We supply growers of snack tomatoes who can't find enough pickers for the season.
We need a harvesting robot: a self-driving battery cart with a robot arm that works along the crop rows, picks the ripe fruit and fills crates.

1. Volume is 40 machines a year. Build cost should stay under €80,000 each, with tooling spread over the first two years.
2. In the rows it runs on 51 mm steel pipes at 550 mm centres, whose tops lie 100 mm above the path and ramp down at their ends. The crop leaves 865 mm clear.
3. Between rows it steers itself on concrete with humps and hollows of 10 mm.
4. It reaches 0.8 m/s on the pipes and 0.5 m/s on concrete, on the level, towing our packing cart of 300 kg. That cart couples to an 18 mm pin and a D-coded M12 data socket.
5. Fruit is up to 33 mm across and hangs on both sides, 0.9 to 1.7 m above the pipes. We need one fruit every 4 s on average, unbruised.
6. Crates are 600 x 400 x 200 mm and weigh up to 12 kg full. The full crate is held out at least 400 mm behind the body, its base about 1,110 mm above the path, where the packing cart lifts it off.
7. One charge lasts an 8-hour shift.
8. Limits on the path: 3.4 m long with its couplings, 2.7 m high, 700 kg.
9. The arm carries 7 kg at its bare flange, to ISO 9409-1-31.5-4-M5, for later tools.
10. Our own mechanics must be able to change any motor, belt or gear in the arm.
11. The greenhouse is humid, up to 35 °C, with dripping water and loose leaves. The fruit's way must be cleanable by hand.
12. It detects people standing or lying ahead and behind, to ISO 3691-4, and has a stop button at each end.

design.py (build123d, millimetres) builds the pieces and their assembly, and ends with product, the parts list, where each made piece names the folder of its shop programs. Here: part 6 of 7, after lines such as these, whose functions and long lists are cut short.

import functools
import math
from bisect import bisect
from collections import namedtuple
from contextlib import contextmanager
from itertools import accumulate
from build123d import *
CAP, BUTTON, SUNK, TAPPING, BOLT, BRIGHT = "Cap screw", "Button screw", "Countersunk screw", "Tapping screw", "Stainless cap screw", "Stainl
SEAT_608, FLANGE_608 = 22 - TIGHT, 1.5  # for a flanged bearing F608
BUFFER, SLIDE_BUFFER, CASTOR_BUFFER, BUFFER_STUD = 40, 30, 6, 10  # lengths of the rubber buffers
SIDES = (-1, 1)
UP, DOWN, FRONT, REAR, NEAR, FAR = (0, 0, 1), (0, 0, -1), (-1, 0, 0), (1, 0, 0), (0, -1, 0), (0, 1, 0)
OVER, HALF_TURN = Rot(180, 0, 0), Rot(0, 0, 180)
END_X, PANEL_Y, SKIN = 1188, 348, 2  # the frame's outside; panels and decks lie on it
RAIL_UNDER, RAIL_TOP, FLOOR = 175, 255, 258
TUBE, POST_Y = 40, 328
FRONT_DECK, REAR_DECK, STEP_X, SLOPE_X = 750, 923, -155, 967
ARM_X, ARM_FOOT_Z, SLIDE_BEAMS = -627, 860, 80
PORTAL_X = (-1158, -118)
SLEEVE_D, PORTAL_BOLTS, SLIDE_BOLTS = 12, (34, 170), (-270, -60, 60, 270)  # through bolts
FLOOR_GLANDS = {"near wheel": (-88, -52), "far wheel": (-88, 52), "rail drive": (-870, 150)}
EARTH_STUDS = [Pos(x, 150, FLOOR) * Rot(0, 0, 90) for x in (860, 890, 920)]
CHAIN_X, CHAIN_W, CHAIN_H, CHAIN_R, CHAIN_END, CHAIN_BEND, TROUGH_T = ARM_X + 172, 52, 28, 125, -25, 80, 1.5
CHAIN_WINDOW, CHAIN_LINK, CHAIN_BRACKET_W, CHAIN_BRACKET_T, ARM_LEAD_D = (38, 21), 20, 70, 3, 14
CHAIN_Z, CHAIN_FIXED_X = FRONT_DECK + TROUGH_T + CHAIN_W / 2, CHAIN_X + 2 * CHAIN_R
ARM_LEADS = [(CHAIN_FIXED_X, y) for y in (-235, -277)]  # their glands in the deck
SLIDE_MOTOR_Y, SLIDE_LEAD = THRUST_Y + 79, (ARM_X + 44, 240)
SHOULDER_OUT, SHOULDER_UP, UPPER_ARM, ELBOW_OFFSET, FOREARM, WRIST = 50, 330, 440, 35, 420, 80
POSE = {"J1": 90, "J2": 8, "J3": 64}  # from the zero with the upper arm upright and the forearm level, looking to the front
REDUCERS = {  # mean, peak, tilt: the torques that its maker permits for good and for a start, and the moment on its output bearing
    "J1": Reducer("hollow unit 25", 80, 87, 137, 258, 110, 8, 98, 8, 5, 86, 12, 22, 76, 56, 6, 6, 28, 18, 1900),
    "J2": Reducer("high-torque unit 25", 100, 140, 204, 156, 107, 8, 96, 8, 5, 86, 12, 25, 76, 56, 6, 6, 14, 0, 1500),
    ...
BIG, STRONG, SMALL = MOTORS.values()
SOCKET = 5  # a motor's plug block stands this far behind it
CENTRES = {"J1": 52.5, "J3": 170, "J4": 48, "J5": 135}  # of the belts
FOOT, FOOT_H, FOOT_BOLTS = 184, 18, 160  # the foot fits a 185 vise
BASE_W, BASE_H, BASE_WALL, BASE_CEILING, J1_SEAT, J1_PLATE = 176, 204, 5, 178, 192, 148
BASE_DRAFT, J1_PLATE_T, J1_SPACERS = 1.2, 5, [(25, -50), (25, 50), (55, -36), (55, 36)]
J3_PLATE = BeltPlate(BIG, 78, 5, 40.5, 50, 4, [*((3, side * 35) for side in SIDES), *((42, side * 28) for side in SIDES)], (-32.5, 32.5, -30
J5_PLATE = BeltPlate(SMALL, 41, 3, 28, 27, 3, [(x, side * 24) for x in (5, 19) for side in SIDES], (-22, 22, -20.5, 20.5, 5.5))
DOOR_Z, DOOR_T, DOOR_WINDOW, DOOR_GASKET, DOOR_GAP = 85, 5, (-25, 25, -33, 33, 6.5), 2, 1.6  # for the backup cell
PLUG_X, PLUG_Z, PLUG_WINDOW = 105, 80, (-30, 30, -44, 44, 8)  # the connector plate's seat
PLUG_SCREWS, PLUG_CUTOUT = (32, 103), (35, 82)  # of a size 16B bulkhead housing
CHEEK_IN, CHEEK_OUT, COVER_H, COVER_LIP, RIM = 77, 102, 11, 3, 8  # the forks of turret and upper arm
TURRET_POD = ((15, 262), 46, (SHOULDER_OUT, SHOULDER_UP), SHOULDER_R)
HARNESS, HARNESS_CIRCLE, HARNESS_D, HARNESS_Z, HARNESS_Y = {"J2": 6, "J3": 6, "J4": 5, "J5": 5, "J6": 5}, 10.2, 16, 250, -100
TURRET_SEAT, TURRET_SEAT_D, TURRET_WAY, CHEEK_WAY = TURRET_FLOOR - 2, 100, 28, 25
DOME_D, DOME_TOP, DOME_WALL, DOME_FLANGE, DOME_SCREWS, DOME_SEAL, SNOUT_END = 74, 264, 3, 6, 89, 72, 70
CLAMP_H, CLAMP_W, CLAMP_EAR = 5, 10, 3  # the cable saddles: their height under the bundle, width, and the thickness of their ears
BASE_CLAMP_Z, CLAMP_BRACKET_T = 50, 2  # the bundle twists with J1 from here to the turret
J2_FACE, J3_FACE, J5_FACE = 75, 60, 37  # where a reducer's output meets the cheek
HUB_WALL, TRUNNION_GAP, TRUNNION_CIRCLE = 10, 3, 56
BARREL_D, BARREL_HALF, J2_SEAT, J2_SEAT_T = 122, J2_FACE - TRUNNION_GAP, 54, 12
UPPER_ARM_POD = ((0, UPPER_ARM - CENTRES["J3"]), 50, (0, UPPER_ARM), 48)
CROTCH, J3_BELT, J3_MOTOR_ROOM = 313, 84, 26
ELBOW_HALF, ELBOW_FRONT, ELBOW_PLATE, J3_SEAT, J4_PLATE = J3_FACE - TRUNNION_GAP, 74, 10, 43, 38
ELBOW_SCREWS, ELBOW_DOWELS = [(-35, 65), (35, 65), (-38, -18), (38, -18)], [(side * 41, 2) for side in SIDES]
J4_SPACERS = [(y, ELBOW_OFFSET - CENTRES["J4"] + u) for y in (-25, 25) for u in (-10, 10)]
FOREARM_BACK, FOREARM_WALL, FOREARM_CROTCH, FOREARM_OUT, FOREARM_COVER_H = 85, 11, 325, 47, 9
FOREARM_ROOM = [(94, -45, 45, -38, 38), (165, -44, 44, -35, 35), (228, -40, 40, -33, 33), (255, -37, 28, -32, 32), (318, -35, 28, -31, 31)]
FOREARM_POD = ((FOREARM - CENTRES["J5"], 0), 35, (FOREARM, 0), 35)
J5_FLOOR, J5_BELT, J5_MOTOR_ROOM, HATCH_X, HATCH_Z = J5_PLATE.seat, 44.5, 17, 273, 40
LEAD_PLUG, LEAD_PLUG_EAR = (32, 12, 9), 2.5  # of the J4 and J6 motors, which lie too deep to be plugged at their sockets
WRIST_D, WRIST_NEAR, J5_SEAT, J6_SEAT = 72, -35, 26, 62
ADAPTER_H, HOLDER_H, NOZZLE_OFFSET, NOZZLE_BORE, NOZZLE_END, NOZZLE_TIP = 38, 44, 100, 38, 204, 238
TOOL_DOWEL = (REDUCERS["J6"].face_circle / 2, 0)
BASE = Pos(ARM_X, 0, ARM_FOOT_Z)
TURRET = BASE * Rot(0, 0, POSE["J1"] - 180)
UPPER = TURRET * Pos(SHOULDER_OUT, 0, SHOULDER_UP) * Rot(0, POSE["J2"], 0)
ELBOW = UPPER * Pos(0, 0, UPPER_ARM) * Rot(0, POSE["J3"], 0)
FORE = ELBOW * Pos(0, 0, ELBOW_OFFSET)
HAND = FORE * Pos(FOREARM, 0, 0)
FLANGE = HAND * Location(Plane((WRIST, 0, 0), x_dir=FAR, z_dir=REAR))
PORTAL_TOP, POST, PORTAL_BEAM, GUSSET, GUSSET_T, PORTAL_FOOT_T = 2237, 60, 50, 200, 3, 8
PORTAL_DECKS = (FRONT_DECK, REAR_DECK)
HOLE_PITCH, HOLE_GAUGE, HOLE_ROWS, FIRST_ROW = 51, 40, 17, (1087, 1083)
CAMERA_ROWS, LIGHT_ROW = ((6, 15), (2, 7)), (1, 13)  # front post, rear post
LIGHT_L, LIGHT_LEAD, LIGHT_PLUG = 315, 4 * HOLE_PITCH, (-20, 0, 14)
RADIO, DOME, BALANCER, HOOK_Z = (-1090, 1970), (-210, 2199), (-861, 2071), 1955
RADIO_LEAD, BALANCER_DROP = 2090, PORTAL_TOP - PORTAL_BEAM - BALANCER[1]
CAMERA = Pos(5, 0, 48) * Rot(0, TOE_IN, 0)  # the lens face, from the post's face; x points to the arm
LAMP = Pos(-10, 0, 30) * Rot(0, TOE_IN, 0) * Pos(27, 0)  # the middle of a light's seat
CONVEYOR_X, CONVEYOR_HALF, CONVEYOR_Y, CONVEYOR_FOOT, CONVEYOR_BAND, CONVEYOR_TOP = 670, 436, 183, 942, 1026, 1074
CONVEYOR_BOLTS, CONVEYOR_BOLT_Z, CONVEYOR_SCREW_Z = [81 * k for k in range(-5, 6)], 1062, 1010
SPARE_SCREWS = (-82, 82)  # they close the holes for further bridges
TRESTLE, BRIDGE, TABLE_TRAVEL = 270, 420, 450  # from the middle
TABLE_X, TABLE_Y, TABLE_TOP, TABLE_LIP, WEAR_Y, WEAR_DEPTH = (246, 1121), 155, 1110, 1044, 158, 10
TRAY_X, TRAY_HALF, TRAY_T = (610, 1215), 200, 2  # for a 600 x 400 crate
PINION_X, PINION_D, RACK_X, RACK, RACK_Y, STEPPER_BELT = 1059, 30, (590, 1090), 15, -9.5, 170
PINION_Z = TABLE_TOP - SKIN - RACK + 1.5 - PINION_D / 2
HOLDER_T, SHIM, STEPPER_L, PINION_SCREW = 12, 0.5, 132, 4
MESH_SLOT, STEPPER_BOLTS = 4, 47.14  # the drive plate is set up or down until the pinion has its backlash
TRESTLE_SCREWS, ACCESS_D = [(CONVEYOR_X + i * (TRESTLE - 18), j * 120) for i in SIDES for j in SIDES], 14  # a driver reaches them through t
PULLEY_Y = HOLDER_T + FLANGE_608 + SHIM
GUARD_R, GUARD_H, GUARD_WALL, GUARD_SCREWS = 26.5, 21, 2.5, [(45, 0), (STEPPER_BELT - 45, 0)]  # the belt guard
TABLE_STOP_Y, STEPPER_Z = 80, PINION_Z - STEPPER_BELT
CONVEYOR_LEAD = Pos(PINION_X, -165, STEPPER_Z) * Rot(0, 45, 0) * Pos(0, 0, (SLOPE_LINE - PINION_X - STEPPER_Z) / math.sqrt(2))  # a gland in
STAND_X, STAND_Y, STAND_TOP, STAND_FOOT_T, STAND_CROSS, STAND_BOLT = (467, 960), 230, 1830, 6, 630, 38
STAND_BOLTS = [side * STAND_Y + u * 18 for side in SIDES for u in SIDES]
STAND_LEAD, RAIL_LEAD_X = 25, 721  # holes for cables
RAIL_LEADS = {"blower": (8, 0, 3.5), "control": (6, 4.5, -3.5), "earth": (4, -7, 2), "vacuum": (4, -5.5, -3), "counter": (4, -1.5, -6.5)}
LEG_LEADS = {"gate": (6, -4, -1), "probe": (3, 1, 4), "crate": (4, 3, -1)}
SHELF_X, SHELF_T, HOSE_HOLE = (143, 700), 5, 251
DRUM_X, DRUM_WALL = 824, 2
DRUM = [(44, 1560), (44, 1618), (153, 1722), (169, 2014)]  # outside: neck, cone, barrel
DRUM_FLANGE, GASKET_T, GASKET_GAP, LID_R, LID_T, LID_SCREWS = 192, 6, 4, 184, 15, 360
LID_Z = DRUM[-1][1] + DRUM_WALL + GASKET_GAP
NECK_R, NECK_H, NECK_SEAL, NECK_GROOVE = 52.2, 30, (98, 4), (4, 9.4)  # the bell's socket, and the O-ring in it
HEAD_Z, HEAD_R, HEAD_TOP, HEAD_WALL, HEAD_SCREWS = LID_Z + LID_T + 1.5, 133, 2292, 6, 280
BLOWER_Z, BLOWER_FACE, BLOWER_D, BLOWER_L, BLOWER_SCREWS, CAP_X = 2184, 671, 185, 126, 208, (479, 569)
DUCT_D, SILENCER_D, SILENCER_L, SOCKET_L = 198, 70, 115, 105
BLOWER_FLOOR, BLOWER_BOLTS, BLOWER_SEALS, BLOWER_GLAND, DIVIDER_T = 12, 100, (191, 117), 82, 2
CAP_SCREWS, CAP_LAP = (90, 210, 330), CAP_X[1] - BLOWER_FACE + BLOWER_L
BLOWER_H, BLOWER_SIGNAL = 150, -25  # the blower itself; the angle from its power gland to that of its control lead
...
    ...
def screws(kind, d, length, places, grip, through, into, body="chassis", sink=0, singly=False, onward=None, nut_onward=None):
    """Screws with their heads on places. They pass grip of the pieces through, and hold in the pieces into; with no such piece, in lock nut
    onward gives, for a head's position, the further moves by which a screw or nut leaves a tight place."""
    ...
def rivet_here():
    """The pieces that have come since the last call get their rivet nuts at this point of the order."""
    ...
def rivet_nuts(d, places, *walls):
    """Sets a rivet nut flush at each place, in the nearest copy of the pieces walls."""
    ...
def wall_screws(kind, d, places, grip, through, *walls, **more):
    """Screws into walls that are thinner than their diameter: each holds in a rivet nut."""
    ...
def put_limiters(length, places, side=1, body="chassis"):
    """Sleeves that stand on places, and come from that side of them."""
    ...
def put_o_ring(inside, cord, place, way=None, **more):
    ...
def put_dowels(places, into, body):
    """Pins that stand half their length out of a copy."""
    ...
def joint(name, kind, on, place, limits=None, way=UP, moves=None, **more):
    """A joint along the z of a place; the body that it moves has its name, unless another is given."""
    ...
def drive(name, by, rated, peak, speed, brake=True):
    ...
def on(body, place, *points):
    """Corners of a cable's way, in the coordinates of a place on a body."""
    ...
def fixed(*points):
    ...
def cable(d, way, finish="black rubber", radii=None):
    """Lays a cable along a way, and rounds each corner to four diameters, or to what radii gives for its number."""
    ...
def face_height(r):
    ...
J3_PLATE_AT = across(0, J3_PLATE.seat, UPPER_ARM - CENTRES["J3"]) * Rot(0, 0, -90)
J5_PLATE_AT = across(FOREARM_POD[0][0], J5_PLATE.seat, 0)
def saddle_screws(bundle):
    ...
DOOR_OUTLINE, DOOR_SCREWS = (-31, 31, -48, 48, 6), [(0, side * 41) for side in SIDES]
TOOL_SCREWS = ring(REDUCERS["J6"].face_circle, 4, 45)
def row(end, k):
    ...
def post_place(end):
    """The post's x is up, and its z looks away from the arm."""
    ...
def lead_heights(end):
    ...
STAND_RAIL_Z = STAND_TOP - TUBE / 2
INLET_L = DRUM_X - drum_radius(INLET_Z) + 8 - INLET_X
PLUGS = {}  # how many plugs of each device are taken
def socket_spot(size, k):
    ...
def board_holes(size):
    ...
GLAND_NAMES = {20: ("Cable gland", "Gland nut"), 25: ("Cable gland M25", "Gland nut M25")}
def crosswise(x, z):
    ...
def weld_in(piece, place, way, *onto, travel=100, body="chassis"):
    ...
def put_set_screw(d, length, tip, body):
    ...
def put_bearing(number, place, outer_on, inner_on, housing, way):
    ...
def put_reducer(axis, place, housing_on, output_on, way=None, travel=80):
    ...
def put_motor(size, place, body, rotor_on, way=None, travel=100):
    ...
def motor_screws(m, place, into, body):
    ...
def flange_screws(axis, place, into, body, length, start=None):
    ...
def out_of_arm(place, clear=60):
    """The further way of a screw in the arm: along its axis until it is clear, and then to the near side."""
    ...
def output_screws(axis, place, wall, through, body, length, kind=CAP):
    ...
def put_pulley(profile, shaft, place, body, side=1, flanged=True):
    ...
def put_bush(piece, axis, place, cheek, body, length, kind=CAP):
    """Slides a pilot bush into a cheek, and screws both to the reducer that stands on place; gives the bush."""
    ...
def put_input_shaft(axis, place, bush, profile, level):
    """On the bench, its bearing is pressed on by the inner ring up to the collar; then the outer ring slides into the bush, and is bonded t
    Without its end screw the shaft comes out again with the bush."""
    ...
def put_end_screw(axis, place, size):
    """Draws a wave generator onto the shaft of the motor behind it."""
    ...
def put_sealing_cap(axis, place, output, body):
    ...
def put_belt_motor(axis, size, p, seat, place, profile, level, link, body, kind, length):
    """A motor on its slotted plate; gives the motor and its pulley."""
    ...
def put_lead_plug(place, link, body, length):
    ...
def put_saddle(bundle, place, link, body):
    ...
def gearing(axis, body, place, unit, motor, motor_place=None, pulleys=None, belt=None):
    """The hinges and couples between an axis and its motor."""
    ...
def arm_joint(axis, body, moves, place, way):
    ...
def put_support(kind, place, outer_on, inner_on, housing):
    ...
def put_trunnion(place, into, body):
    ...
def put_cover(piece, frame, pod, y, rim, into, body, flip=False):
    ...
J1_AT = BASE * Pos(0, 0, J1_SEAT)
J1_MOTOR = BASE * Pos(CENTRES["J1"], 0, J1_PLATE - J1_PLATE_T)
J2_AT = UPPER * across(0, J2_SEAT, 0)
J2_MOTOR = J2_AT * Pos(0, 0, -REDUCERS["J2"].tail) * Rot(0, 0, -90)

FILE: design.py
J3_AT = ELBOW * across(0, J3_SEAT, 0) * Rot(0, 0, 90 - POSE["J3"])
J3_MOTOR = UPPER * J3_PLATE_AT * HALF_TURN
J4_AT = FORE * facing((ELBOW_FRONT - REDUCERS["J4"].flange, 0, 0), REAR) * Rot(0, 0, -90)
J4_MOTOR = FORE * facing((J4_PLATE - 3, 0, -CENTRES["J4"]), REAR) * Rot(0, 0, -90)
J5_AT = HAND * across(0, J5_SEAT, 0)
J5_MOTOR = FORE * J5_PLATE_AT
J6_AT = HAND * facing((J6_SEAT, 0, 0), REAR)
J6_MOTOR = J6_AT * Pos(0, 0, -REDUCERS["J6"].tail) * HALF_TURN
PLUG = BASE * facing((PLUG_X, 0, PLUG_Z), REAR)
DOOR = BASE * Pos(0, BASE_W / 2, -2.5) * Rot(BASE_DRAFT, 0, 0) * facing((0, DOOR_GAP, DOOR_Z + 2.5), FAR)
J4_PLUG = UPPER * across(-24, 1 - J3_BELT, 350) * Rot(0, 0, -90)
J6_PLUG = FORE * across(346, -J5_FLOOR, 16) * HALF_TURN
LOOP_R, LOOP_ANGLES, LOOP_END = 45, (-60, -5, 50, 100, 150), ((55, 200), (39, 245))  # the slack for J2 runs round its axis, and turns in to it
LOOP_START = polar(LOOP_R, LOOP_ANGLES[0], (SHOULDER_OUT, SHOULDER_UP))
POD_FLOOR = -J2_FACE - HUB_WALL - 2
TURRET_CLAMP = between((0, POD_FLOOR, HARNESS_Z), (LOOP_START[0], POD_FLOOR, LOOP_START[1]), NEAR)
ARM_CLAMP = UPPER * across(8, 1 - J3_BELT, 316) * Rot(0, 0, 90)


def fit_base(body):
    put("Arm base", BASE, body=body)
    level, under = BASE * Pos(0, 0, J1_PLATE + 4.8), J1_PLATE - J1_PLATE_T
    with bench("J1 reducer", UP, 80):
        unit = put_reducer("J1", J1_AT, body, "turret")
        driven = put_pulley("5M", 28, level, "J1 input", -1, False)
    flange_screws("J1", J1_AT, "Arm base", body, 20)
    put("Spacer 5x30", spots(BASE * Pos(0, 0, J1_PLATE), J1_SPACERS), DOWN, 160, body)
    with bench("J1 drive", DOWN, 180):
        put("J1 motor plate", BASE * Pos(0, 0, under), body=body)
        motor = put_motor("Servo 400 W", J1_MOTOR, body, "J1 rotor", DOWN, 40)
        motor_screws(BIG, J1_MOTOR, "J1 motor plate", body)
        driver = put_pulley("5M", BIG.shaft, level * Pos(CENTRES["J1"], 0), "J1 rotor")
    with bench("harness bracket", DOWN, 160):
        clamp = BASE * facing((CLAMP_H + HARNESS_D / 2, 0, BASE_CLAMP_Z), FRONT) * Rot(0, 0, 90)
        put("Harness bracket", BASE * Pos(0, 0, under), body=body)
        put(f"Cable saddle {HARNESS_D}", clamp, FRONT, 20, body)
        screws(BUTTON, 4, 14, spots(clamp * Pos(0, 0, CLAMP_EAR), saddle_screws(HARNESS_D)), CLAMP_EAR + CLAMP_BRACKET_T, [f"Cable saddle {HARNESS_D}", "Harness bracket"], None, body)
    for pair, z, through in ((J1_SPACERS[:2], under - CLAMP_BRACKET_T, "Harness bracket"), (J1_SPACERS[2:], under, None)):
        screws(CAP, 5, 45, [BASE * facing((x, y, z), DOWN) for x, y in pair], BASE_CEILING - z, through, "Arm base", body)
    gearing("J1", body, J1_AT, unit, motor, J1_MOTOR, [driver, driven], put("J1 belt", level, body=body, in_place="wound"))
    put("Connector plate", PLUG, REAR, 30, body)
    screws(BRIGHT, 4, 10, spots(PLUG * Pos(0, 0, 4), grid(70, 116)), 4, "Connector plate", "Arm base", body)
    put("Arm connector", PLUG * Pos(0, 0, 4), REAR, 30, body)
    screws(CAP, 4, 16, spots(PLUG * Pos(0, 0, 8), grid(*PLUG_SCREWS)), 8, ["Arm connector", "Connector plate"], "Arm base", body)
    put("Door gasket", DOOR * Pos(0, 0, -DOOR_GASKET), way_of(DOOR), 20, body)
    with bench("battery door", way_of(DOOR), 40):
        put("Battery door", DOOR, body=body)
        put_board("Backup board", DOOR * OVER, BACKUP_SIZE, "Battery door", body)
    screws(BUTTON, 4, 14, spots(DOOR * Pos(0, 0, DOOR_T), DOOR_SCREWS), DOOR_T + DOOR_GAP, "Battery door", "Arm base", body)


def fit_collar(body):
    put("Base collar", BASE * Pos(0, 0, BASE_H), UP, 50, body)
    screws(BRIGHT, 4, 10, spots(BASE * Pos(0, 0, BASE_H + 2), ring(140, 4, 45)), 2, "Base collar", "Arm base", body)
    put("Base apron", BASE * Pos(0, 0, BASE_H + 2), NEAR, 60, body)
    screws(BRIGHT, 4, 10, spots(BASE * Pos(0, 0, BASE_H + 3.5), [(-40, -110), (40, -110)]), 3.5, ["Base apron", "Base collar"], None, body)


def fit_shoulder(body):
    turret, seat = put("Turret", TURRET, UP, 30, "turret"), TURRET * Pos(0, 0, TURRET_SEAT)
    output_screws("J1", J1_AT, TURRET_SEAT - J1_SEAT - face_height(REDUCERS["J1"]), "Turret", "turret", 25)
    put_o_ring(DOME_SEAL, 2, seat * Pos(0, 0, 0.75), UP, body="turret")
    put("Harness cover", seat, UP, 40, "turret")
    screws(BUTTON, 4, 14, spots(seat * Pos(0, 0, DOME_FLANGE), ring(DOME_SCREWS, 4, 45)), DOME_FLANGE, "Harness cover", "Turret", "turret", onward=out_of_arm(seat, 200))
    mouth = TURRET * across(0, POD_FLOOR, HARNESS_Z)
    join("press", put("Harness grommet", mouth, way_of(mouth), 45, "turret"), turret)
    put_saddle(HARNESS_D, TURRET * TURRET_CLAMP, "Turret", "turret")
    arm_joint("J1", body, "turret", BASE, UP)
    with bench("upper arm", way_of(UPPER), 200):
        arm = put("Upper arm", UPPER, body="upper arm")
        with bench("J2 drive", way_of(J2_AT), 150):
            unit = put_reducer("J2", J2_AT * Rot(0, 0, -90), "upper arm", "turret")
            motor = put_motor("Servo 600 W", J2_MOTOR, "upper arm", "J2 input", way_of(J2_AT, DOWN), 40)
            motor_screws(STRONG, J2_MOTOR, "J2 reducer housing", "upper arm")
            put_end_screw("J2", J2_AT, "Servo 600 W")
            put_sealing_cap("J2", J2_AT, unit[1], "turret")
        flange_screws("J2", J2_AT, "Upper arm", "upper arm", 20)
        put_support("Support", UPPER * across(0, -BARREL_HALF, 0), "upper arm", "turret", arm)
    put_bush("Pilot bush", "J2", J2_AT, "Turret", "turret", 25)
    put_trunnion(TURRET * across(SHOULDER_OUT, -J2_FACE - HUB_WALL, SHOULDER_UP), "Turret", "turret")
    put_cover("Turret cover, cable side", TURRET, TURRET_POD, -CHEEK_OUT, RIM, "Turret", "turret")
    put_cover("Turret cover, drive side", TURRET, TURRET_POD, CHEEK_OUT, RIM, "Turret", "turret")
    arm_joint("J2", "turret", "upper arm", UPPER, FAR)
    gearing("J2", "upper arm", J2_AT, unit, motor)


def fit_elbow():
    out = way_of(J3_AT)
    with bench("elbow", way_of(UPPER), 160):
        elbow = put("Elbow housing", ELBOW, body="elbow")
        unit = put_reducer("J3", J3_AT, "elbow", "upper arm", out)
        flange_screws("J3", J3_AT, "Elbow housing", "elbow", 16)
        put_support("Support", ELBOW * across(0, -ELBOW_HALF, 0), "elbow", "upper arm", elbow)
        put_dowels(spots(ELBOW * ENDWAYS * Pos(0, 0, ELBOW_FRONT), ELBOW_DOWELS), elbow, "elbow")
        fit_forearm()
        fit_wrist()
    bush = put_bush("Elbow pilot bush", "J3", J3_AT, "Upper arm", "upper arm", 22)
    put_trunnion(UPPER * across(0, -J3_FACE - HUB_WALL, UPPER_ARM), "Upper arm", "upper arm")
    level = J3_AT * Pos(0, 0, J3_BELT - J3_SEAT)
    driven = put_input_shaft("J3", J3_AT, bush, "5M", level)
    motor, driver = put_belt_motor("J3", "Servo 400 W", J3_PLATE, UPPER * J3_PLATE_AT, J3_MOTOR, "5M", level * Pos(CENTRES["J3"], 0), "Upper arm", "upper arm", CAP, 14)
    belt = put("J3 belt", level, body="upper arm", in_place="wound")
    put_lead_plug(J4_PLUG, "Upper arm", "upper arm", 10)
    put_saddle(11, ARM_CLAMP, "Upper arm", "upper arm")
    for side in SIDES:
        put_cover("Upper arm cover", UPPER, UPPER_ARM_POD, side * CHEEK_OUT, RIM, "Upper arm", "upper arm", side > 0)
    arm_joint("J3", "upper arm", "elbow", ELBOW, FAR)
    gearing("J3", "upper arm", J3_AT, unit, motor, J3_MOTOR, [driver, driven], belt)


def fit_forearm():
    r, ahead, back = REDUCERS["J4"], way_of(J4_AT), way_of(J4_AT, DOWN)
    front = ELBOW * facing((ELBOW_FRONT, 0, 0), REAR)
    with bench("J4 drive", ahead, 130):
        put("Elbow plate", front, body="elbow")
        unit = put_reducer("J4", J4_AT, "elbow", "forearm", back, 40)
        flange_screws("J4", J4_AT * Pos(0, 0, r.flange) * OVER, "Elbow plate", "elbow", 16)
        level = J4_AT * Pos(0, 0, -r.tail - 10)
        driven = put_pulley("3M", 20, level, "J4 input", -1, False)
        put("Spacer 4x36", spots(front * Pos(0, 0, J4_PLATE - ELBOW_FRONT), J4_SPACERS), back, 50, "elbow")
        with bench("J4 motor", back, 50):
            put("J4 motor plate", J4_MOTOR * Rot(0, 0, 90), body="elbow")
            motor = put_motor("Servo 100 W", J4_MOTOR, "elbow", "J4 rotor", back, 30)
            motor_screws(SMALL, J4_MOTOR, "J4 motor plate", "elbow")
            driver = put_pulley("3M", 8, level * Pos(CENTRES["J4"], 0), "J4 rotor")
        screws(CAP, 4, 45, [ELBOW * facing((J4_PLATE - 3, y, z), FRONT) for y, z in J4_SPACERS], ELBOW_FRONT - J4_PLATE + 3, None, "Elbow plate", "elbow")
        belt = put("J4 belt", level, body="elbow", in_place="wound")
    screws(CAP, 5, 16, spots(front * Pos(0, 0, 4.5), ELBOW_SCREWS), 4.5, "Elbow plate", "Elbow housing", "elbow", sink=6)
    put("Forearm", FORE, ahead, 30, "forearm")
    output_screws("J4", J4_AT, FOREARM_ROOM[0][0] - FOREARM_BACK - 1, "Forearm", "forearm", 14)
    arm_joint("J4", "elbow", "forearm", FORE, REAR)
    gearing("J4", "elbow", J4_AT, unit, motor, J4_MOTOR, [driver, driven], belt)
    put("Forearm nose", FORE * Pos(FOREARM_CROTCH, 0, 0), ahead, 140, "forearm")
    screws(TAPPING, 2.9, 16, [FORE * across(FOREARM_CROTCH + 16, side * J5_FLOOR, 0) for side in SIDES], 4.3, "Forearm", "Forearm nose", "forearm")
    put("Forearm vent plug", FORE * Pos(HATCH_X, 0, HATCH_Z), way_of(FORE), 20, "forearm")


def fit_wrist():
    r, out, ahead = REDUCERS["J6"], way_of(J5_AT), way_of(J6_AT)
    with bench("wrist", ahead, 100):
        wrist = put("Wrist housing", HAND, body="wrist")
        with bench("J6 drive", ahead, 110):
            roll = put_reducer("J6", J6_AT * HALF_TURN, "wrist", "tool")
            roll_motor = put_motor("Servo 100 W", J6_MOTOR, "wrist", "J6 input", way_of(J6_AT, DOWN), 30)
            motor_screws(SMALL, J6_MOTOR, "J6 reducer housing", "wrist")
            put_end_screw("J6", J6_AT, "Servo 100 W")
            put_sealing_cap("J6", J6_AT, roll[1], "tool")
        screws(CAP, r.screw, 20, spots(J6_AT * Pos(0, 0, 12.5), ring(r.circle, r.count, 30)), 12.5, "J6 reducer housing", "Wrist housing", "wrist", sink=5)
        unit = put_reducer("J5", J5_AT, "wrist", "forearm", out, 30)
        flange_screws("J5", J5_AT, "Wrist housing", "wrist", 10)
        put_support("Wrist", HAND * across(0, WRIST_NEAR, 0), "wrist", "forearm", wrist)
    hub = HAND * across(0, -J5_FLOOR, 0)
    bush = put_bush("Wrist pilot bush", "J5", J5_AT, "Forearm", "forearm", 14, SUNK)
    put("Wrist trunnion", hub, way_of(hub), 30, "forearm")
    screws(BUTTON, 3, 6, spots(hub * Pos(0, 0, 2.5), ring(32, 4, 45)), 2.5, "Wrist trunnion", "Forearm", "forearm")
    level = J5_AT * Pos(-CENTRES["J5"], 0, J5_BELT - J5_SEAT)
    driven = put_input_shaft("J5", J5_AT, bush, "3M", level * Pos(CENTRES["J5"], 0))
    motor, driver = put_belt_motor("J5", "Servo 100 W", J5_PLATE, J5_MOTOR, J5_MOTOR, "3M", level, "Forearm", "forearm", BUTTON, 10)
    belt = put("J5 belt", level, body="forearm", in_place="wound")
    put_lead_plug(J6_PLUG, "Forearm", "forearm", 6)
    for side in SIDES:
        put_cover("Forearm cover", FORE, FOREARM_POD, side * FOREARM_OUT, 6, "Forearm", "forearm")
    arm_joint("J5", "forearm", "wrist", HAND, FAR)
    gearing("J5", "forearm", J5_AT, unit, motor, J5_MOTOR, [driver, driven], belt)
    arm_joint("J6", "wrist", "tool", FLANGE, UP)
    gearing("J6", "wrist", J6_AT, roll, roll_motor)


def fit_tool():
    ahead, nozzle = way_of(FLANGE), FLANGE * Pos(-NOZZLE_OFFSET, 0)
    with bench("tool adapter", ahead, 20):
        adapter = put("Tool adapter", FLANGE, body="tool")
        for end in (Pos(*TOOL_DOWEL) * OVER, Pos(*TOOL_DOWEL, ADAPTER_H + 3)):
            put_dowels([FLANGE * end], adapter, "tool")
    with bench("picking tool", ahead, 30):
        put("Nozzle holder", FLANGE * Pos(0, 0, ADAPTER_H), body="tool")
        put_limiters(11, spots(FLANGE * Pos(0, 0, ADAPTER_H + 3), TOOL_SCREWS), -1, "tool")
        tube = put("Nozzle", nozzle, way_of(FLANGE, DOWN), 200, "tool")
        screws(TAPPING, 2.9, 16, spots(nozzle * Pos(0, 0, ADAPTER_H - 6) * OVER, ring(69, 3, 60)), 6, "Nozzle", "Nozzle holder", "tool", sink=16)
        join("press", put("Nozzle lip", nozzle * Pos(0, 0, NOZZLE_END - 16), ahead, 30, "tool"), tube)  # stretched over the barb
    screws(CAP, 5, 60, spots(FLANGE * Pos(0, 0, 52), TOOL_SCREWS), 52, ["Nozzle holder", "Tool adapter"], "J6 reducer output", "tool", sink=HOLDER_H)


def fit_arm(body):
    with bench("arm base", UP, 60):
        fit_base(body)
    screws(BOLT, 10, 30, spots(BASE * Pos(0, 0, FOOT_H), grid(FOOT_BOLTS, FOOT_BOLTS)), FOOT_H, "Arm base", "Carriage", body, singly=True)
    fit_collar(body)
    fit_shoulder(body)
    fit_elbow()
    fit_tool()


# ---- Portal
def post_face(end, side, z):
    """A place on a post's side, with x toward the arm."""
    return across(PORTAL_X[end], side * POST / 2, z) * (HALF_TURN if end else HERE)


def fit_portal():
    corner_z, names = PORTAL_TOP - PORTAL_BEAM / 2, ("Front", "Rear")
    with bench("portal", UP):
        beam = put("Portal beam", Pos(sum(PORTAL_X) / 2, 0, corner_z))
        for end, (x, deck, word) in enumerate(zip(PORTAL_X, PORTAL_DECKS, names)):
            post = weld_in(f"{word} portal post", post_place(end), DOWN, beam)
            foot = weld_in("Portal foot", Pos(x, 0, deck), DOWN, post)
            for side in SIDES:
                sheet = Pos(x, 0, corner_z) * (HALF_TURN if end else HERE) * facing((0, (POST / 2 + GUSSET_T, -POST / 2)[side * (1 - 2 * end) < 0], 0), NEAR)
                weld_in(f"{word} gusset", sheet, (0, side, 0), post, beam)
                weld_in("Portal rib", Pos(x, side * POST / 2, deck + PORTAL_FOOT_T) * facing((-3 * side, 0, 0), (side, 0, 0)), (0, side, 0), post, foot)
    rivet_here()
    put("Grommet 16x3", [across(PORTAL_X[0], -POST / 2, RADIO_LEAD), across(DOME[0], -POST / 2, corner_z)], NEAR, 12)
    for end, (x, deck, word) in enumerate(zip(PORTAL_X, PORTAL_DECKS, names)):
        post = f"{word} portal post"
        screws(BOLT, 8, 60, spots(Pos(x, 0, deck + PORTAL_FOOT_T), grid(*PORTAL_BOLTS)), PORTAL_FOOT_T + SKIN + TUBE, ["Portal foot", f"{word} deck", "Portal bearer"], None, singly=True,
               nut_onward=lambda p: [[0, 0, -20], [70, 0, 0], [0, math.copysign(320, p.Y), 0]])
        for side in SIDES:
            out = (0, side, 0)
            put("Grommet 16x3", [post_face(end, side, z) for z in lead_heights(end)], out, 10)
            for k in CAMERA_ROWS[end]:
                seat = post_face(end, side, row(end, k))
                with bench(f"camera {len(PLACES.get('Stereo camera', [])) + 1}", out, 30):
                    put("Camera housing", seat)
                    put("Stereo camera", seat * CAMERA, way_of(seat * CAMERA), 30)
                    screws(CAP, 3, 8, spots(seat * CAMERA * Pos(0, 0, -29) * OVER, [(-22.5, 0), (22.5, 0)]), 4, "Camera housing", "Stereo camera", sink=45)
                    put("Camera plate", seat, (0, -side, 0), 20)
                    screws(TAPPING, 4.2, 16, spots(seat * OVER, [(-42, -20), (-42, 20)]), 3, "Camera plate", "Camera housing")
                wall_screws(BRIGHT, 5, spots(seat * Pos(0, 0, 3), grid(HOLE_GAUGE, 2 * HOLE_PITCH)), 3, "Camera plate", post)
            seat = post_face(end, side, row(end, LIGHT_ROW[end]))
            with bench(f"light {len(PLACES.get('Light bar', [])) + 1}", out, 30):
                put("Light bracket", seat)
                put("Light bar", seat * LAMP, way_of(seat * LAMP), 20)
                screws(BRIGHT, 4, 10, spots(seat * LAMP * Pos(0, 0, -2) * OVER, [(4, -70), (4, 70)]), 2, "Light bracket", "Light bar")
            wall_screws(BUTTON, 5, spots(seat * Pos(-HOLE_GAUGE / 2, 0, 2), [(0, -HOLE_PITCH), (0, HOLE_PITCH)]), 2, "Light bracket", post)
    skin = POST / 2 + GUSSET_T
    put("Radio", across(RADIO[0], -skin, RADIO[1]), NEAR)
    put("Dome camera", across(DOME[0], -skin, DOME[1]), NEAR)
    screws(CAP, 5, 75, [across(PORTAL_X[0], skin, RADIO[1] + 40), across(RADIO[0] + 30, skin, corner_z - 5)], 2 * skin, ["Front gusset", "Front portal post", "Portal beam"], "Radio")
    screws(CAP, 5, 75, [across(DOME[0] + u * 30, skin, corner_z - 5) for u in SIDES], 2 * skin, ["Rear gusset", "Portal beam"], "Dome camera")
    rivet_nuts(6, [facing((BALANCER[0] + 39, 0, PORTAL_TOP - PORTAL_BEAM), DOWN)], "Portal beam")
    outlet = Pos(BALANCER[0] + 33, 0, BALANCER[1] - 94)
    reel = [put("Balancer", Pos(BALANCER[0], 0, BALANCER[1]), DOWN, 30), put("Balancer hook", Pos(BALANCER[0] + 33, 0, HOOK_Z), DOWN, 30, "hook")]
    joint("balancer", "cord", "chassis", outlet, (0, 200), DOWN, "hook", holds_by=reel)
    cable(2, on("chassis", outlet, (0, 0, 0)) + on("hook", HERE, (BALANCER[0] + 33, 0, HOOK_Z)), "stainless steel")


# ---- Crate conveyor
def fit_conveyor():
    middle, under = Pos(CONVEYOR_X, 0), TABLE_TOP - SKIN
    axis, stepper = facing((PINION_X, 0, PINION_Z), FAR), facing((PINION_X, 0, STEPPER_Z), FAR)
    down = axis * Rot(0, 0, 90)  # its x points to the motor
    with bench("conveyor", UP):
        with bench("conveyor drive", UP):
            holder = put("Conveyor drive plate", facing((PINION_X, HOLDER_T, PINION_Z), NEAR))
            with bench("pinion shaft", NEAR, 50):
                shaft = put("Pinion shaft", down * Pos(0, 0, RACK_Y - RACK / 2), body="pinion")
                join("press", shaft, put_bearing("F608", axis, "chassis", "pinion", holder, NEAR))
            # The second bearing goes on under a sleeve that bears on both of its rings
            join("press", shaft, put_bearing("F608", axis * Pos(0, 0, HOLDER_T) * OVER, "chassis", "pinion", holder, FAR))
            for z, way in ((-FLANGE_608 - SHIM, NEAR), (PULLEY_Y - SHIM, FAR)):
                put("Shim 8", axis * Pos(0, 0, z), way, 20, "pinion")
            pinion = put("Pinion", down * Pos(0, 0, RACK_Y - RACK / 2), NEAR, 20, "pinion")
            put_set_screw(PINION_SCREW, 8, down * facing((3, 0, RACK_Y), REAR), "pinion")
            driven = put_pulley("5M", 8, down * Pos(0, 0, PULLEY_Y), "pinion", flanged=False)
            motor = put_unit({"Stepper motor": "chassis", "Stepper motor shaft": "conveyor rotor"}, stepper * Rot(0, 0, 90), NEAR, 40)
            screws(BRIGHT, 4, 25, spots(stepper * Pos(0, 0, HOLDER_T), grid(STEPPER_BOLTS, STEPPER_BOLTS)), HOLDER_T + 5, "Stepper motor", None, nut_onward=lambda p: [[0, -STEPPER_L, 0]])
            driver = put_pulley("5M", 8, down * Pos(STEPPER_BELT, 0, PULLEY_Y), "conveyor rotor")
            belt = put("Conveyor belt", down * Pos(0, 0, PULLEY_Y), in_place="wound")
            put("Belt guard", down * Pos(0, 0, HOLDER_T), FAR, 30)
            screws(BRIGHT, 4, 25, spots(down * Pos(0, 0, HOLDER_T + GUARD_H - 4), GUARD_SCREWS), GUARD_H - 4, "Belt guard", "Conveyor drive plate", sink=4)
        buffers = []
        for turn in (HALF_TURN, HERE):
            out, web = way_of(turn, REAR), middle * turn * Pos(TRESTLE, 0)
            put("Conveyor trestle", web, UP)
            nut = facing((web.position.X, TABLE_STOP_Y, CONVEYOR_SCREW_Z), out)
            buffers.append(put(f"Rubber buffer {BUFFER}", nut * Pos(0, 0, -3) * OVER, way_of(turn, FRONT), 15))
            put("Lock nut M6", nut, out, 15)
        for turn in (HERE, HALF_TURN):
            put("Conveyor bridge", middle * turn * Pos(BRIDGE, 0), way_of(turn, REAR), 40)
        rivet_here()
        for x, way in ((BRIDGE, REAR), (TRESTLE - 3, FRONT)):
            screws(CAP, 5, 12, [facing((CONVEYOR_X + x, HOLDER_T / 2, CONVEYOR_SCREW_Z + u * 7), way) for u in SIDES], 3, None, "Conveyor drive plate")
        for turn in (HERE, HALF_TURN):
            frame, out = middle * turn, way_of(turn, NEAR)
            put("Conveyor side", frame, out, 30)
            for web, x in (("Conveyor trestle", TRESTLE), ("Conveyor bridge", BRIDGE)):
                wall_screws(BRIGHT, 5, [frame * across(u * (x - 18), -CONVEYOR_Y, CONVEYOR_SCREW_Z) for u in SIDES], SKIN, "Conveyor side", web)
            screws(BRIGHT, 5, 10, [frame * across(x, -CONVEYOR_Y, CONVEYOR_SCREW_Z) for x in SPARE_SCREWS], SKIN, "Conveyor side", None)
            put("Conveyor band", frame * across(0, -CONVEYOR_Y, 0), out, 20)
            put("Wear rail", frame, UP)
            screws(BRIGHT, 8, 25, [frame * across(x, -CONVEYOR_Y - 4, CONVEYOR_BOLT_Z) for x in CONVEYOR_BOLTS], 4 + SKIN, ["Conveyor band", "Conveyor side"], "Wear rail")
        with bench("table", REAR, 900):
            put("Table", HERE, body="table")
            put("Crate tray", Pos(0, 0, TABLE_TOP), UP, 20, "table")
            rack = put("Rack", Pos(0, RACK_Y, under), DOWN, 80, "table")
            screws(BRIGHT, 5, 10, [Pos(x, RACK_Y, TABLE_TOP + TRAY_T) for x in (650, 850, 1050)], SKIN + TRAY_T, ["Crate tray", "Table"], "Rack", "table")
            screws(BRIGHT, 4, 10, spots(Pos(850, 0, TABLE_TOP + TRAY_T), grid(400, 250)), SKIN + TRAY_T, ["Crate tray", "Table"], None, "table")
        home = CONVEYOR_X - TRESTLE + 3 + BUFFER
        stop = put("Table stop", Pos(home, TABLE_STOP_Y, under), DOWN, 200, "table")
        screws(BRIGHT, 4, 10, [Pos(home + 32, TABLE_STOP_Y + u * 12, TABLE_TOP) for u in SIDES], SKIN, "Table", "Table stop", "table")
    wall_screws(CAP, 6, spots(Pos(0, 0, REAR_DECK + 3), TRESTLE_SCREWS), 3 + SKIN, ["Conveyor trestle", "Rear deck"], "Deck bearer")
    joint("conveyor", "slide", "chassis", facing((CONVEYOR_X, 0, TABLE_LIP), REAR), (0, TABLE_TRAVEL), moves="table")
    joint("pinion", "hinge", "chassis", axis)
    joint("conveyor rotor", "hinge", "chassis", stepper)
    COUPLES.append({"follows": "pinion", "drive": "conveyor", "ratio": round(360 / math.pi / PINION_D, 3), "between": [pinion, rack], "unit": True})
    COUPLES.append({"follows": "conveyor rotor", "drive": "pinion", "between": [driver, driven], "belt": belt})
    STOPS.extend({"joint": "conveyor", "at": at, "between": [stop, buffer]} for at, buffer in zip((0, TABLE_TRAVEL), buffers))
    drive("conveyor", motor, 130, 180, 300, brake=False)


# ---- Stand and separator
def fit_stand():
    foot_z, rails = REAR_DECK + STAND_FOOT_T, []
    with bench("stand", UP, 220):
        front = put("Stand cross rail", crosswise(STAND_X[0] + TUBE + 2, STAND_RAIL_Z))
        for side in SIDES:
            y = side * STAND_Y
            rails.append(weld_in("Stand top rail", between((STAND_X[0], y, STAND_RAIL_Z), (STAND_X[1], y, STAND_RAIL_Z)), UP, front))
            for x, turn in zip(STAND_X, (HERE, HALF_TURN)):
                leg = weld_in("Stand leg", between((x, y, foot_z), (x, y, STAND_RAIL_Z), way_of(turn, FRONT)), DOWN, rails[-1])
                foot = weld_in("Stand foot", Pos(x, y, REAR_DECK) * turn, DOWN, leg)
                weld_in("Stand gusset", Pos(x, y, foot_z) * turn * facing((TUBE / 2, 2.5, 0), NEAR), (0, side, 0), leg, foot)
                weld_in("Stand brace", Pos(x, y + side * 10, STAND_TOP - TUBE) * turn * facing((TUBE / 2, 3, 0), NEAR), (0, side, 0), leg, rails[-1])
        weld_in("Stand cross rail", crosswise(STAND_CROSS, STAND_RAIL_Z), UP, *rails)
    rivet_here()
    for side in SIDES:  # cables run in the far top rail and its front leg
        seal = put("Rail lead seal" if side > 0 else "Grommet 25x3, blind", Pos(RAIL_LEAD_X, side * STAND_Y, STAND_TOP), UP, 10)
        for x, way in zip(STAND_X, (REAR, FRONT)):
            put("Leg lead seal" if side > 0 and way is REAR else "Grommet 25x3, blind", facing((x + way[0] * TUBE / 2, side * STAND_Y, GATE_LEADS), way), way, 10)
    join("press", seal, rails[1])
    join("press", "Leg lead seal-1", "Stand leg-3")
    places = [Pos(x, y, foot_z) for x in (STAND_X[0] + STAND_BOLT, STAND_X[1] - STAND_BOLT) for y in STAND_BOLTS]
    screws(BOLT, 8, 60, places, STAND_FOOT_T + SKIN + TUBE, ["Stand foot", "Rear deck", "Deck bearer"], None, singly=True, onward=lambda p: [[0, 0, 200]])

def fit_head():
    sensor, cap = DRUM_AXIS * SENSOR, BLOWER * Pos(0, 0, BLOWER_FACE - CAP_X[1])
    with bench("separator head", UP, 260):
        put("Lid", DRUM_AXIS * Pos(0, 0, LID_Z))
        with bench("screen", UP, 240):
            put("Screen", DRUM_AXIS * Pos(0, 0, LID_Z + LID_T))
            hanger = Pos(DRUM_X + 10, 0, LID_Z + LID_T)
            put("Curtain bracket", hanger, DOWN)
            screws(BRIGHT, 4, 10, spots(hanger * Pos(13, 0, 1.5), [(0, -55), (0, 55)]), 3.5, ["Screen", "Curtain bracket"], None)
            put("Curtain", hanger * facing((0, 0, 0), FRONT), FRONT, 20)
            put("Curtain strip", hanger * facing((-4, 0, -33), FRONT), FRONT, 20)
            screws(BRIGHT, 4, 16, spots(hanger * facing((-6, 0, -33), FRONT), [(-55, 0), (0, 0), (55, 0)]), 8, ["Curtain strip", "Curtain", "Curtain bracket"], None)
        put("Separator head", DRUM_AXIS * Pos(0, 0, HEAD_Z), UP, 20)
        screws(CAP, 5, 25, spots(DRUM_AXIS * Pos(0, 0, LID_Z) * OVER, ring(HEAD_SCREWS, 6)), HEAD_Z - LID_Z, ["Lid", "Screen"], "Separator head")
        put("Vacuum sensor", sensor, way_of(sensor), 20)
        screws(BRIGHT, 4, 10, spots(sensor * Pos(0, 0, 3), SENSOR_SCREWS), 3, "Vacuum sensor", "Separator head")
        with bench("blower", FRONT, 30):
            housing = put("Blower housing", BLOWER)
            for angle in (0, BLOWER_SIGNAL):
                put_gland(BLOWER * Rot(0, 0, angle) * facing((-93, 0, BLOWER_GLAND), FRONT), 9, [-80, 0, 0])
            for inside, z, way in zip(BLOWER_SEALS, (0.9, BLOWER_FLOOR - 0.9), (REAR, FRONT)):
                put_o_ring(inside, 3, BLOWER * Pos(0, 0, z), way)
            put_limiters(BLOWER_FLOOR, spots(BLOWER, ring(BLOWER_BOLTS, 3, 90)), -1)
            put_limiters(6, spots(BLOWER, ring(BLOWER_SCREWS, 6, 7)), -1)
            motor = put_unit({"Blower": "chassis", "Blower impeller": "blower"}, BLOWER * Pos(0, 0, BLOWER_FLOOR), FRONT, 130)
            screws(CAP, 5, 20, spots(BLOWER * OVER, ring(BLOWER_BOLTS, 3, -90)), BLOWER_FLOOR, None, "Blower")
            join("snap", put("Silencer", BLOWER * OUTLET * Pos(0, 0, SOCKET_L), way_of(BLOWER * OUTLET), 30), housing)
        screws(BUTTON, 5, 16, spots(BLOWER * Pos(0, 0, 6), ring(BLOWER_SCREWS, 6, 7)), 6, None, "Separator head", singly=True)
        put("Blower divider", BLOWER * Pos(0, 0, BLOWER_L), FRONT, 50)
        lid = put("Blower cap", cap, FRONT, 70)
        screws(TAPPING, 4.2, 13, [cap * Rot(0, 0, angle) * facing((BLOWER_D / 2 + 4, 0, 9), REAR) for angle in CAP_SCREWS], 4, "Blower cap", "Blower housing", sink=3)
        join("snap", put("Motor air filter", cap * Pos(0, 0, CAP_X[1] - CAP_X[0]), FRONT, 20), lid)
        put("Ring terminal", LID_EARTH, UP, 10)
        screws(BRIGHT, 5, 10, [LID_EARTH * Pos(0, 0, TAG_T)], TAG_T, None, "Lid")
    screws(BUTTON, 5, 16, spots(DRUM_AXIS * Pos(0, 0, DRUM[-1][1]) * OVER, ring(LID_SCREWS, 8, 22.5)), DRUM_WALL + GASKET_GAP, "Drum", "Lid", singly=True)
    joint("blower", "hinge", "chassis", BLOWER)
    drive("blower", motor, 0.45, 0.9, 120000, brake=False)


def fit_gate():
    base, start, side = DRUM_AXIS * Pos(0, 0, GATE_Z), GATE_X[0] + SKIN, GATE_AXIS_Y - GATE_AXIS_W / 2 - 2 - GATE_T
    with bench("gate", DOWN, 40):
        frame = put("Gate frame", base)
        screws(BUTTON, 8, 12, [across(GATE_STUD[0], GATE_Y[0], GATE_STUD[1])], SKIN, "Gate frame", None)
        step(axis := [copy_of("Gate axis", Pos(start + 2, GATE_AXIS_Y, GATE_Z)), copy_of("Gate axis carriage", Pos(GATE_FRONT, GATE_AXIS_Y, GATE_Z), "gate")], UP)
        screws(BRIGHT, 4, 10, [facing((start + x, GATE_AXIS_Y, GATE_Z - SKIN), DOWN) for x in (30, 170, 310)], SKIN, "Gate frame", "Gate axis")
        blade = put("Gate blade", base * Pos(0, 0, 0.25), UP, 50, "gate")
        screws(BRIGHT, 4, 10, [facing((GATE_FRONT + x, side, GATE_Z + 26), NEAR) for x in (10, GATE_ARM - 10)], GATE_T, "Gate blade", "Gate axis carriage", "gate")
        funnel = put("Gate funnel", base, UP)
        screws(TAPPING, 4.2, 16, spots(base * Pos(0, 0, -SKIN) * OVER, FUNNEL_SCREWS), SKIN, "Gate frame", "Gate funnel")
        screws(TAPPING, 4.2, 16, [across(x, GATE_Y[0], z) for x, z in grid(51, 26, (DRUM_X + 8, GATE_Z + 26))], SKIN, "Gate frame", "Gate funnel")
        put("Crate sensor", Pos(602, -112, GATE_Z - SKIN), DOWN, 20)
        screws(BRIGHT, 4, 10, spots(Pos(602, -112, GATE_Z), [(-25, 0), (25, 0)]), SKIN, "Gate frame", "Crate sensor")
        put_o_ring(*FUNNEL_SEAL, DRUM_AXIS * Pos(0, 0, BELL_Z - 0.75), UP)
        bell = put("Outlet bell", DRUM_AXIS, UP, 20)
        screws(TAPPING, 4.2, 19, spots(DRUM_AXIS * Pos(0, 0, BELL_Z + 7), ring(2 * BELL_R - 19, 4, 45)), 7, "Outlet bell", "Gate funnel", sink=60)
        join("glue", put("Fill probe", DRUM_AXIS * facing((0, 0, PROBE_Z), FRONT), FRONT, 40), bell)
    screws(BUTTON, 4, 14, [DRUM_AXIS * Rot(0, 0, angle) * facing((NECK_R + 6.7, 0, NECK_SCREW_Z), REAR) for angle in (0, 90, 180, 270)], 7, "Outlet bell", "Drum collar", sink=20)
    joint("gate", "slide", "chassis", facing((DRUM_X, 0, GATE_Z), FRONT), (0, GATE_TRAVEL))
    STOPS.extend({"joint": "gate", "at": at, "between": [blade, stop]} for at, stop in ((0, funnel), (GATE_TRAVEL, frame)))
    drive("gate", axis, 100, 150, 100, brake=False)  # it closes with its current limited to 40 N, and opens again if it stalls


def fit_separator():
    inlet_at, neck = facing((INLET_X, 0, INLET_Z), REAR), DRUM_AXIS * Pos(0, 0, DRUM[0][1])
    put("Hose shelf", Pos(0, 0, STAND_TOP), UP, 20)
    wall_screws(BRIGHT, 6, spots(Pos(610, 0, STAND_TOP + SHELF_T), grid(110, 2 * STAND_Y)), SHELF_T, "Hose shelf", "Stand top rail")
    with bench("drum", UP, 300):
        drum = put("Drum", DRUM_AXIS)
        hand_hole = facing((DRUM_X, 0, HAND_HOLE_Z), FAR)
        mouth = weld_in("Hand hole neck", hand_hole, FAR, drum)
        for turn in (HERE, HALF_TURN):
            weld_in("Drum bracket", Pos(DRUM_X, 0, STAND_TOP) * turn, way_of(turn, NEAR), drum)
        inlet = weld_in("Inlet", inlet_at, FRONT, drum)
        weld_in("Drum collar", neck, DOWN, drum)
        join("press", put("Hand hole plug", hand_hole * Pos(0, 0, HAND_HOLE_Y[1]), FAR, 40), mouth)
        put_o_ring(*NECK_SEAL, neck * Pos(0, 0, sum(NECK_GROOVE) / 2), in_place="opened")  # stretched into its groove
        join("glue", put("Inlet collar", inlet_at, FRONT, 220), inlet)
        put("Fruit counter", inlet_at * Pos(0, 0, INLET_L - 86), FRONT, 170)
        put_set_screw(6, 6, inlet_at * facing((0, -INLET_D / 2, INLET_L - 52), NEAR), "chassis")
    wall_screws(BRIGHT, 6, [Pos(DRUM_X + x, side * STAND_Y, STAND_TOP + 4) for side in SIDES for x in (-53, 0, 53)], 4, "Drum bracket", "Stand top rail")
    join("clamp", put("Hose clamp", inlet_at * Pos(0, 0, 78), FRONT, 110), inlet)
    flange = DRUM_AXIS * Pos(0, 0, LID_Z - GASKET_GAP)
    put("Lid gasket", flange, UP, 20)
    put_limiters(GASKET_GAP, spots(flange, ring(LID_SCREWS, 8, 22.5)))
    fit_head()
    fit_gate()


# ---- Electrics
STATIONS = {}  # each device's place and size


def put_gland(place, wall, onward, size=20):
    gland, nut = GLAND_NAMES[size]
    put(gland, place, way_of(place), 20)
    put(nut, place * Pos(0, 0, -wall) * OVER, path=[way_of(place, (0, 0, -50)), onward])


def fit_grommets():
    put("Grommet 30x2", Pos(STAND_X[0], STAND_Y, REAR_DECK), UP, 10)
    put("Grommet 25x3", [facing((x, 0, deck - SKIN - TUBE), DOWN) for x, deck in zip(PORTAL_X, PORTAL_DECKS)], DOWN, 10)
    for place in (Pos(*SLIDE_LEAD, FRONT_DECK), CONVEYOR_LEAD):
        put_gland(place, SKIN, [0, 0, -20])
    for spot in ARM_LEADS:
        put_gland(Pos(*spot, FRONT_DECK), SKIN, [0, 0, -20], 25)
    for spot in FLOOR_GLANDS.values():
        put_gland(Pos(*spot, FLOOR), FLOOR - RAIL_TOP, [0, 0, -20])


def put_board(piece, place, size, onto, body="chassis"):
    holes = spots(place, board_holes(size))
    put("Board spacer", holes, way_of(place), 10, body)
    put(piece, place * Pos(0, 0, STANDOFF), way_of(place), 20, body)
    screws(BUTTON, 3, 14, [hole * Pos(0, 0, STANDOFF + BOARD_T) for hole in holes], STANDOFF + BOARD_T, None, onto, body)


def put_device(name, z, onto, way, travel):
    device = DEVICES[name]
    long, wide, _ = device.size
    for x, y in device.places:
        STATIONS[put(name, Pos(x, y, z), way or (NEAR if y < 0 else FAR), travel)] = Pos(x, y, z), device.size
        ears = grid(long + EAR, wide - 140, (x, y)) if wide > 200 else [(x + side * (long + EAR) / 2, y) for side in SIDES]
        wall_screws(CAP, 6 if wide > 200 else 4, spots(Pos(0, 0, z + EAR_T), ears), EAR_T, name, onto, singly=onto == "Floor plate")


def fit_electrics():
    top, tags = FLOOR + TRAY_H, [place * Pos(0, 0, 1.5) for place in EARTH_STUDS]
    put("Ring terminal", tags, UP, 15)
    put("Lock nut M5", [place * Pos(0, 0, TAG_T) for place in tags], UP, 15)
    with bench("control tray", path=[[0, 0, 30], [-1100, 0, 0]]):
        put("Control tray", Pos(*TRAY_AT, FLOOR))
        rivet_here()
        rail = put("Mounting rail", Pos(*RAIL_AT, top), UP, 20)
        wall_screws(BUTTON, 4, spots(Pos(*RAIL_AT, top + 1), [(-130, 0), (0, 0), (130, 0)]), 1, "Mounting rail", "Control tray")
        for name in ON_TRAY:
            put_device(name, top, "Control tray", UP, 20)
        put_board("Distribution board", Pos(*BOARD_AT, top), BOARD_SIZE, "Control tray")
    wall_screws(CAP, 6, spots(Pos(*TRAY_AT, FLOOR + 3), grid(TRAY_SIZE[0] + 32, 260)), 3, "Control tray", "Floor plate", singly=True)
    computer = put("Embedded computer", Pos(*RAIL_AT, top), path=[[0, 0, 100], [-900, 0, 0]])
    join("snap", computer, rail)
    STATIONS[computer] = Pos(*RAIL_AT, top), PLC_SIZE
    for name, way, travel in (("Vision computer", FRONT, 900), ("Arm controller", FRONT, 550), ("Battery", None, 420), ("Inverter", NEAR, 520), ("Converter", FAR, 220), ("Main fuse", UP, 60)):
        put_device(name, FLOOR, "Floor plate", way, travel)


def wire_arm():
    """One torsion lead for each motor, from the base's connector through the hollow axes: 600 V cores for phases, earth and brake, and screened encoder pairs, in a PUR sheath.
    The leads are threaded before their contacts go into the plugs. Saddles clamp them in the base, the turret and the upper arm, with a loop of slack under the cover of the shoulder joint."""
    def tail(m, x=0, y=0):
        return x, y, -m.length - SOCKET

    def through(body, place):
        """To a lead plug, and on from it."""
        return [on(body, place, *[(side * (LEAD_PLUG[0] / 2 + u), 0, LEAD_PLUG[2] / 2) for u in (14, 0)])[::-side] for side in SIDES]

    insert, pod = PLUG_X - 11, UPPER_ARM - CENTRES["J3"]
    cable(6, on("carriage", BASE, (insert, 14, 80), (insert, 24, 58), (insert, 24, 27)) + on("carriage", J1_MOTOR, (25, 8, -BIG.length - 2)))
    cable(3, on("carriage", DOOR * OVER, (*BACKUP_PLUG, 16), (*BACKUP_PLUG, 50)) + on("carriage", BASE, (70, 38, DOOR_Z), (insert, 15, DOOR_Z)))
    for (axis, x), (p, q) in zip({"J2": 0, "J3": -12, "J4": -6, "J5": 6, "J6": 12}.items(), ring(HARNESS_CIRCLE, 5)):
        d, deep = HARNESS[axis], HARNESS_Y - q
        hub = SHOULDER_OUT + p, SHOULDER_UP + q
        loop = [(u, deep, v) for u, v in (*(polar(LOOP_R + p, angle, (SHOULDER_OUT, SHOULDER_UP)) for angle in LOOP_ANGLES), *(polar(*corner, hub) for corner in LOOP_END), hub)]
        clamped = [point_of(TURRET_CLAMP, (u, -p, POD_FLOOR - deep)) for u in (-CLAMP_W / 2, CLAMP_W)]
        way = on("carriage", BASE, (insert, -x, 50), (insert, -x, 12 + q), (q, -p, 12 + q), (q, -p, 120))
        way += on("turret", TURRET, (p, q, HARNESS_Z + q), (p, deep, HARNESS_Z + q), *clamped, *loop)
        if axis == "J2":
            cable(d, way + on("upper arm", J2_MOTOR, tail(STRONG)))
            continue
        way += on("upper arm", UPPER, (x, -57, 0), (x, -60 if axis == "J3" else -57, pod))
        if axis == "J3":
            cable(d, way + on("upper arm", J3_MOTOR, tail(BIG, 0, 8)))
            continue
        if axis == "J4":
            feed, lead = through("upper arm", J4_PLUG * HALF_TURN)
            cable(d, way + on("upper arm", UPPER, (x, -104, pod)) + feed)
            cable(d, lead + on("upper arm", UPPER, (-28, -104, 405), (x, -104, UPPER_ARM)) + on("elbow", ELBOW, (-4, -30, -5), (-32, -30, -13), (-32, -7.6, -13)))
            continue
        y = 2.7 if axis == "J5" else -2.7
        way += on("upper arm", UPPER, (x, -94, pod)) + on("upper arm", ARM_CLAMP, *[(side * CLAMP_W, y, CLAMP_H + 5.5) for side in SIDES])
        way += on("upper arm", UPPER, (x + 20, -104, 375), (x + 18, -104, 405), (x, -104, UPPER_ARM))
        way += on("elbow", ELBOW, (0.44 * x, -28, 0.9 * x), (-8, y, ELBOW_OFFSET)) + on("forearm", FORE, (195, y, 0))
        if axis == "J5":
            cable(d, way + on("forearm", FORE, (240, -24, -4), (FOREARM_POD[0][0] - 7.6, -24, -4)))
            continue
        feed, lead = through("forearm", J6_PLUG * HALF_TURN)
        cable(d, way + on("forearm", FORE, (235, -32, 8), (276, -32, 8), (298, -45, 13)) + feed)
        cable(d, lead + on("forearm", FORE, (390, -51, -20), (FOREARM, -51, 0)) + on("wrist", HAND, (0, -28, 0), (-15, -15, 0)))


def plug(copy):
    """The next free socket of a device."""
    place, size = STATIONS[copy]
    PLUGS[copy] = PLUGS.get(copy, 0) + 1
    return on("chassis", place, (*socket_spot(size, PLUGS[copy] - 1), size[2] + SOCKET_H))


def terminal(name):
    return on("chassis", Pos(*BOARD_AT, FLOOR + TRAY_H + STANDOFF + BOARD_T), (*BOARD_TERMINALS[name], 10))


def earth_tag(place, reach=50):
    return on("chassis", place, TAG_END, (reach, *TAG_END[1:]))


def wire(d, start, end, z=None, finish="black rubber", radii=None):
    """Joins two ways that end in the cabinet, on a level above the devices; a name stands for that device's next plug."""
    start, end = (plug(way) if isinstance(way, str) else way for way in (start, end))
    a, b, z = start[-1][1], end[-1][1], z or 550 + 11 * len(CABLES) % 105
    corner = [(a.X, b.Y, z)] * (min(abs(a.X - b.X), abs(a.Y - b.Y)) > 8 * d)
    cable(d, start + fixed((a.X, a.Y, z), *corner, (b.X, b.Y, z)) + end[::-1], finish, radii)


def wire_portal():
    lights = 0
    for end, x in enumerate(PORTAL_X):
        lanes = iter([*ring(10.4, 6), (0, 0)])

        def down(z):
            u, v = next(lanes)
            return fixed((x + u, v, z))

        top = fixed((x, -POST / 2 - GUSSET_T, RADIO_LEAD)) + down(RADIO_LEAD) if end == 0 else fixed((DOME[0], -POST / 2 - GUSSET_T, 2212), (DOME[0], 4, 2212)) + down(2224)
        wire(5, top, "Vision computer-1")
        for side in SIDES:
            for z in (row(end, k) for k in CAMERA_ROWS[end]):
                wire(5, on("chassis", post_face(end, side, z), (0, 0, 23)) + down(z), "Vision computer-1")
            z = row(end, LIGHT_ROW[end])
            u, v, _ = point_of(post_face(end, side, z) * LAMP, LIGHT_PLUG)
            wire(5, fixed((u, v, z - LIGHT_L / 2 - 10), (u, v, z - LIGHT_LEAD)) + down(z - LIGHT_LEAD), terminal(f"light {(lights := lights + 1)}"))


def wire_separator():
    leg, plc = STAND_X[0], "Embedded computer-1"

    def by_rail(z, lead):
        _, u, v = RAIL_LEADS[lead]
        run = STAND_RAIL_Z - 8 - u
        return fixed((RAIL_LEAD_X + u, STAND_Y + v, z), (RAIL_LEAD_X + u, STAND_Y + v, run), (leg - 3 + u, STAND_Y + v, run))

    def by_leg(lead):
        _, y, z = LEG_LEADS[lead]
        return fixed((leg + 70, STAND_Y + y, GATE_LEADS + z), (leg + 2, STAND_Y + y, GATE_LEADS + z))

    motor, (x, y, z) = BLOWER_FACE - BLOWER_GLAND, point_of(DRUM_AXIS * SENSOR, (0, 52, 26))
    wire(8, fixed((motor, 48, BLOWER_Z), (motor, 150, BLOWER_Z)) + by_rail(BLOWER_Z, "blower"), "Inverter-1")
    signal = on("chassis", BLOWER * Rot(0, 0, BLOWER_SIGNAL) * facing((0, 0, BLOWER_GLAND), FRONT), (0, 0, 48), (0, 0, 150))
    wire(6, signal + by_rail(signal[-1][1].Z, "control"), plc, finish="green rubber")
    tag = earth_tag(LID_EARTH, STAND_Y - LID_EARTH.position.Y)
    wire(4, tag + by_rail(tag[0][1].Z, "earth"), earth_tag(EARTH_STUDS[0] * Pos(0, 0, 1.5)), finish=EARTH)
    wire(4, fixed((x, y, z), (1035, -50, z), (1035, 10, z - 50), (DRUM_X + 60, STAND_Y, z - 50)) + by_rail(z - 50, "vacuum"), plc, finish="grey rubber")
    wire(4, fixed((INLET_X + INLET_L - 52, 50, INLET_Z), (INLET_X + INLET_L - 52, STAND_Y - 6.5, INLET_Z)) + by_rail(INLET_Z, "counter"), plc)
    back, y, z = GATE_X[0] + SKIN + 2 + GATE_AXIS_L, GATE_AXIS_Y, GATE_Z + 22
    wire(6, fixed((back, y, z), (back + 40, y, z), (back + 40, y, 1460), (back - 10, 200, 1460), (back - 90, 200, GATE_LEADS)) + by_leg("gate"), "Stepper drive-1")
    wire(3, fixed((DRUM_X - 164, 0, PROBE_Z), (DRUM_X - 180, 0, PROBE_Z), (DRUM_X - 180, 95, PROBE_Z), (DRUM_X, 95, PROBE_Z), (DRUM_X, 215, 1480), (DRUM_X - 20, 215, GATE_LEADS + 14), (DRUM_X - 130, 215, GATE_LEADS + 8)) + by_leg("probe"), plc)
    wire(4, fixed((639.5, -112, GATE_Z - 11), (670, -112, GATE_Z - 11), (670, STAND_Y, GATE_Z - 11)) + by_leg("crate"), plc)


def wire_chain():
    """The arm's power lead (25 cores of 0.5 mm2) and its encoder lead, both screened and made for energy chains."""
    gland, turn = ARM_X + PLUG_X + 128, 4 * ARM_LEAD_D
    for side, (x, y) in zip(SIDES, ARM_LEADS):
        z, lane = ARM_FOOT_Z + PLUG_Z + side * 17, CHAIN_Z + side * 11
        drop, crest = CHAIN_END - CHAIN_LINK - turn - 14 + side * 8, lane + 2 * turn + 1
        way = on("carriage", HERE, (gland, 0, z), (gland + turn + 1, 0, z), (gland + turn + 1, drop, z), (CHAIN_X, drop, z), (CHAIN_X, drop, lane), (CHAIN_X, CHAIN_BEND + CHAIN_R, lane))
        bend = {len(way) - 1: CHAIN_R, len(way): CHAIN_R}
        way += fixed((x, CHAIN_BEND + CHAIN_R, lane), (x, drop, lane), (x, drop, crest), (x, y, crest))
        wire(ARM_LEAD_D, way, "Arm controller-1", 600 + side * 15, "grey rubber", bend)
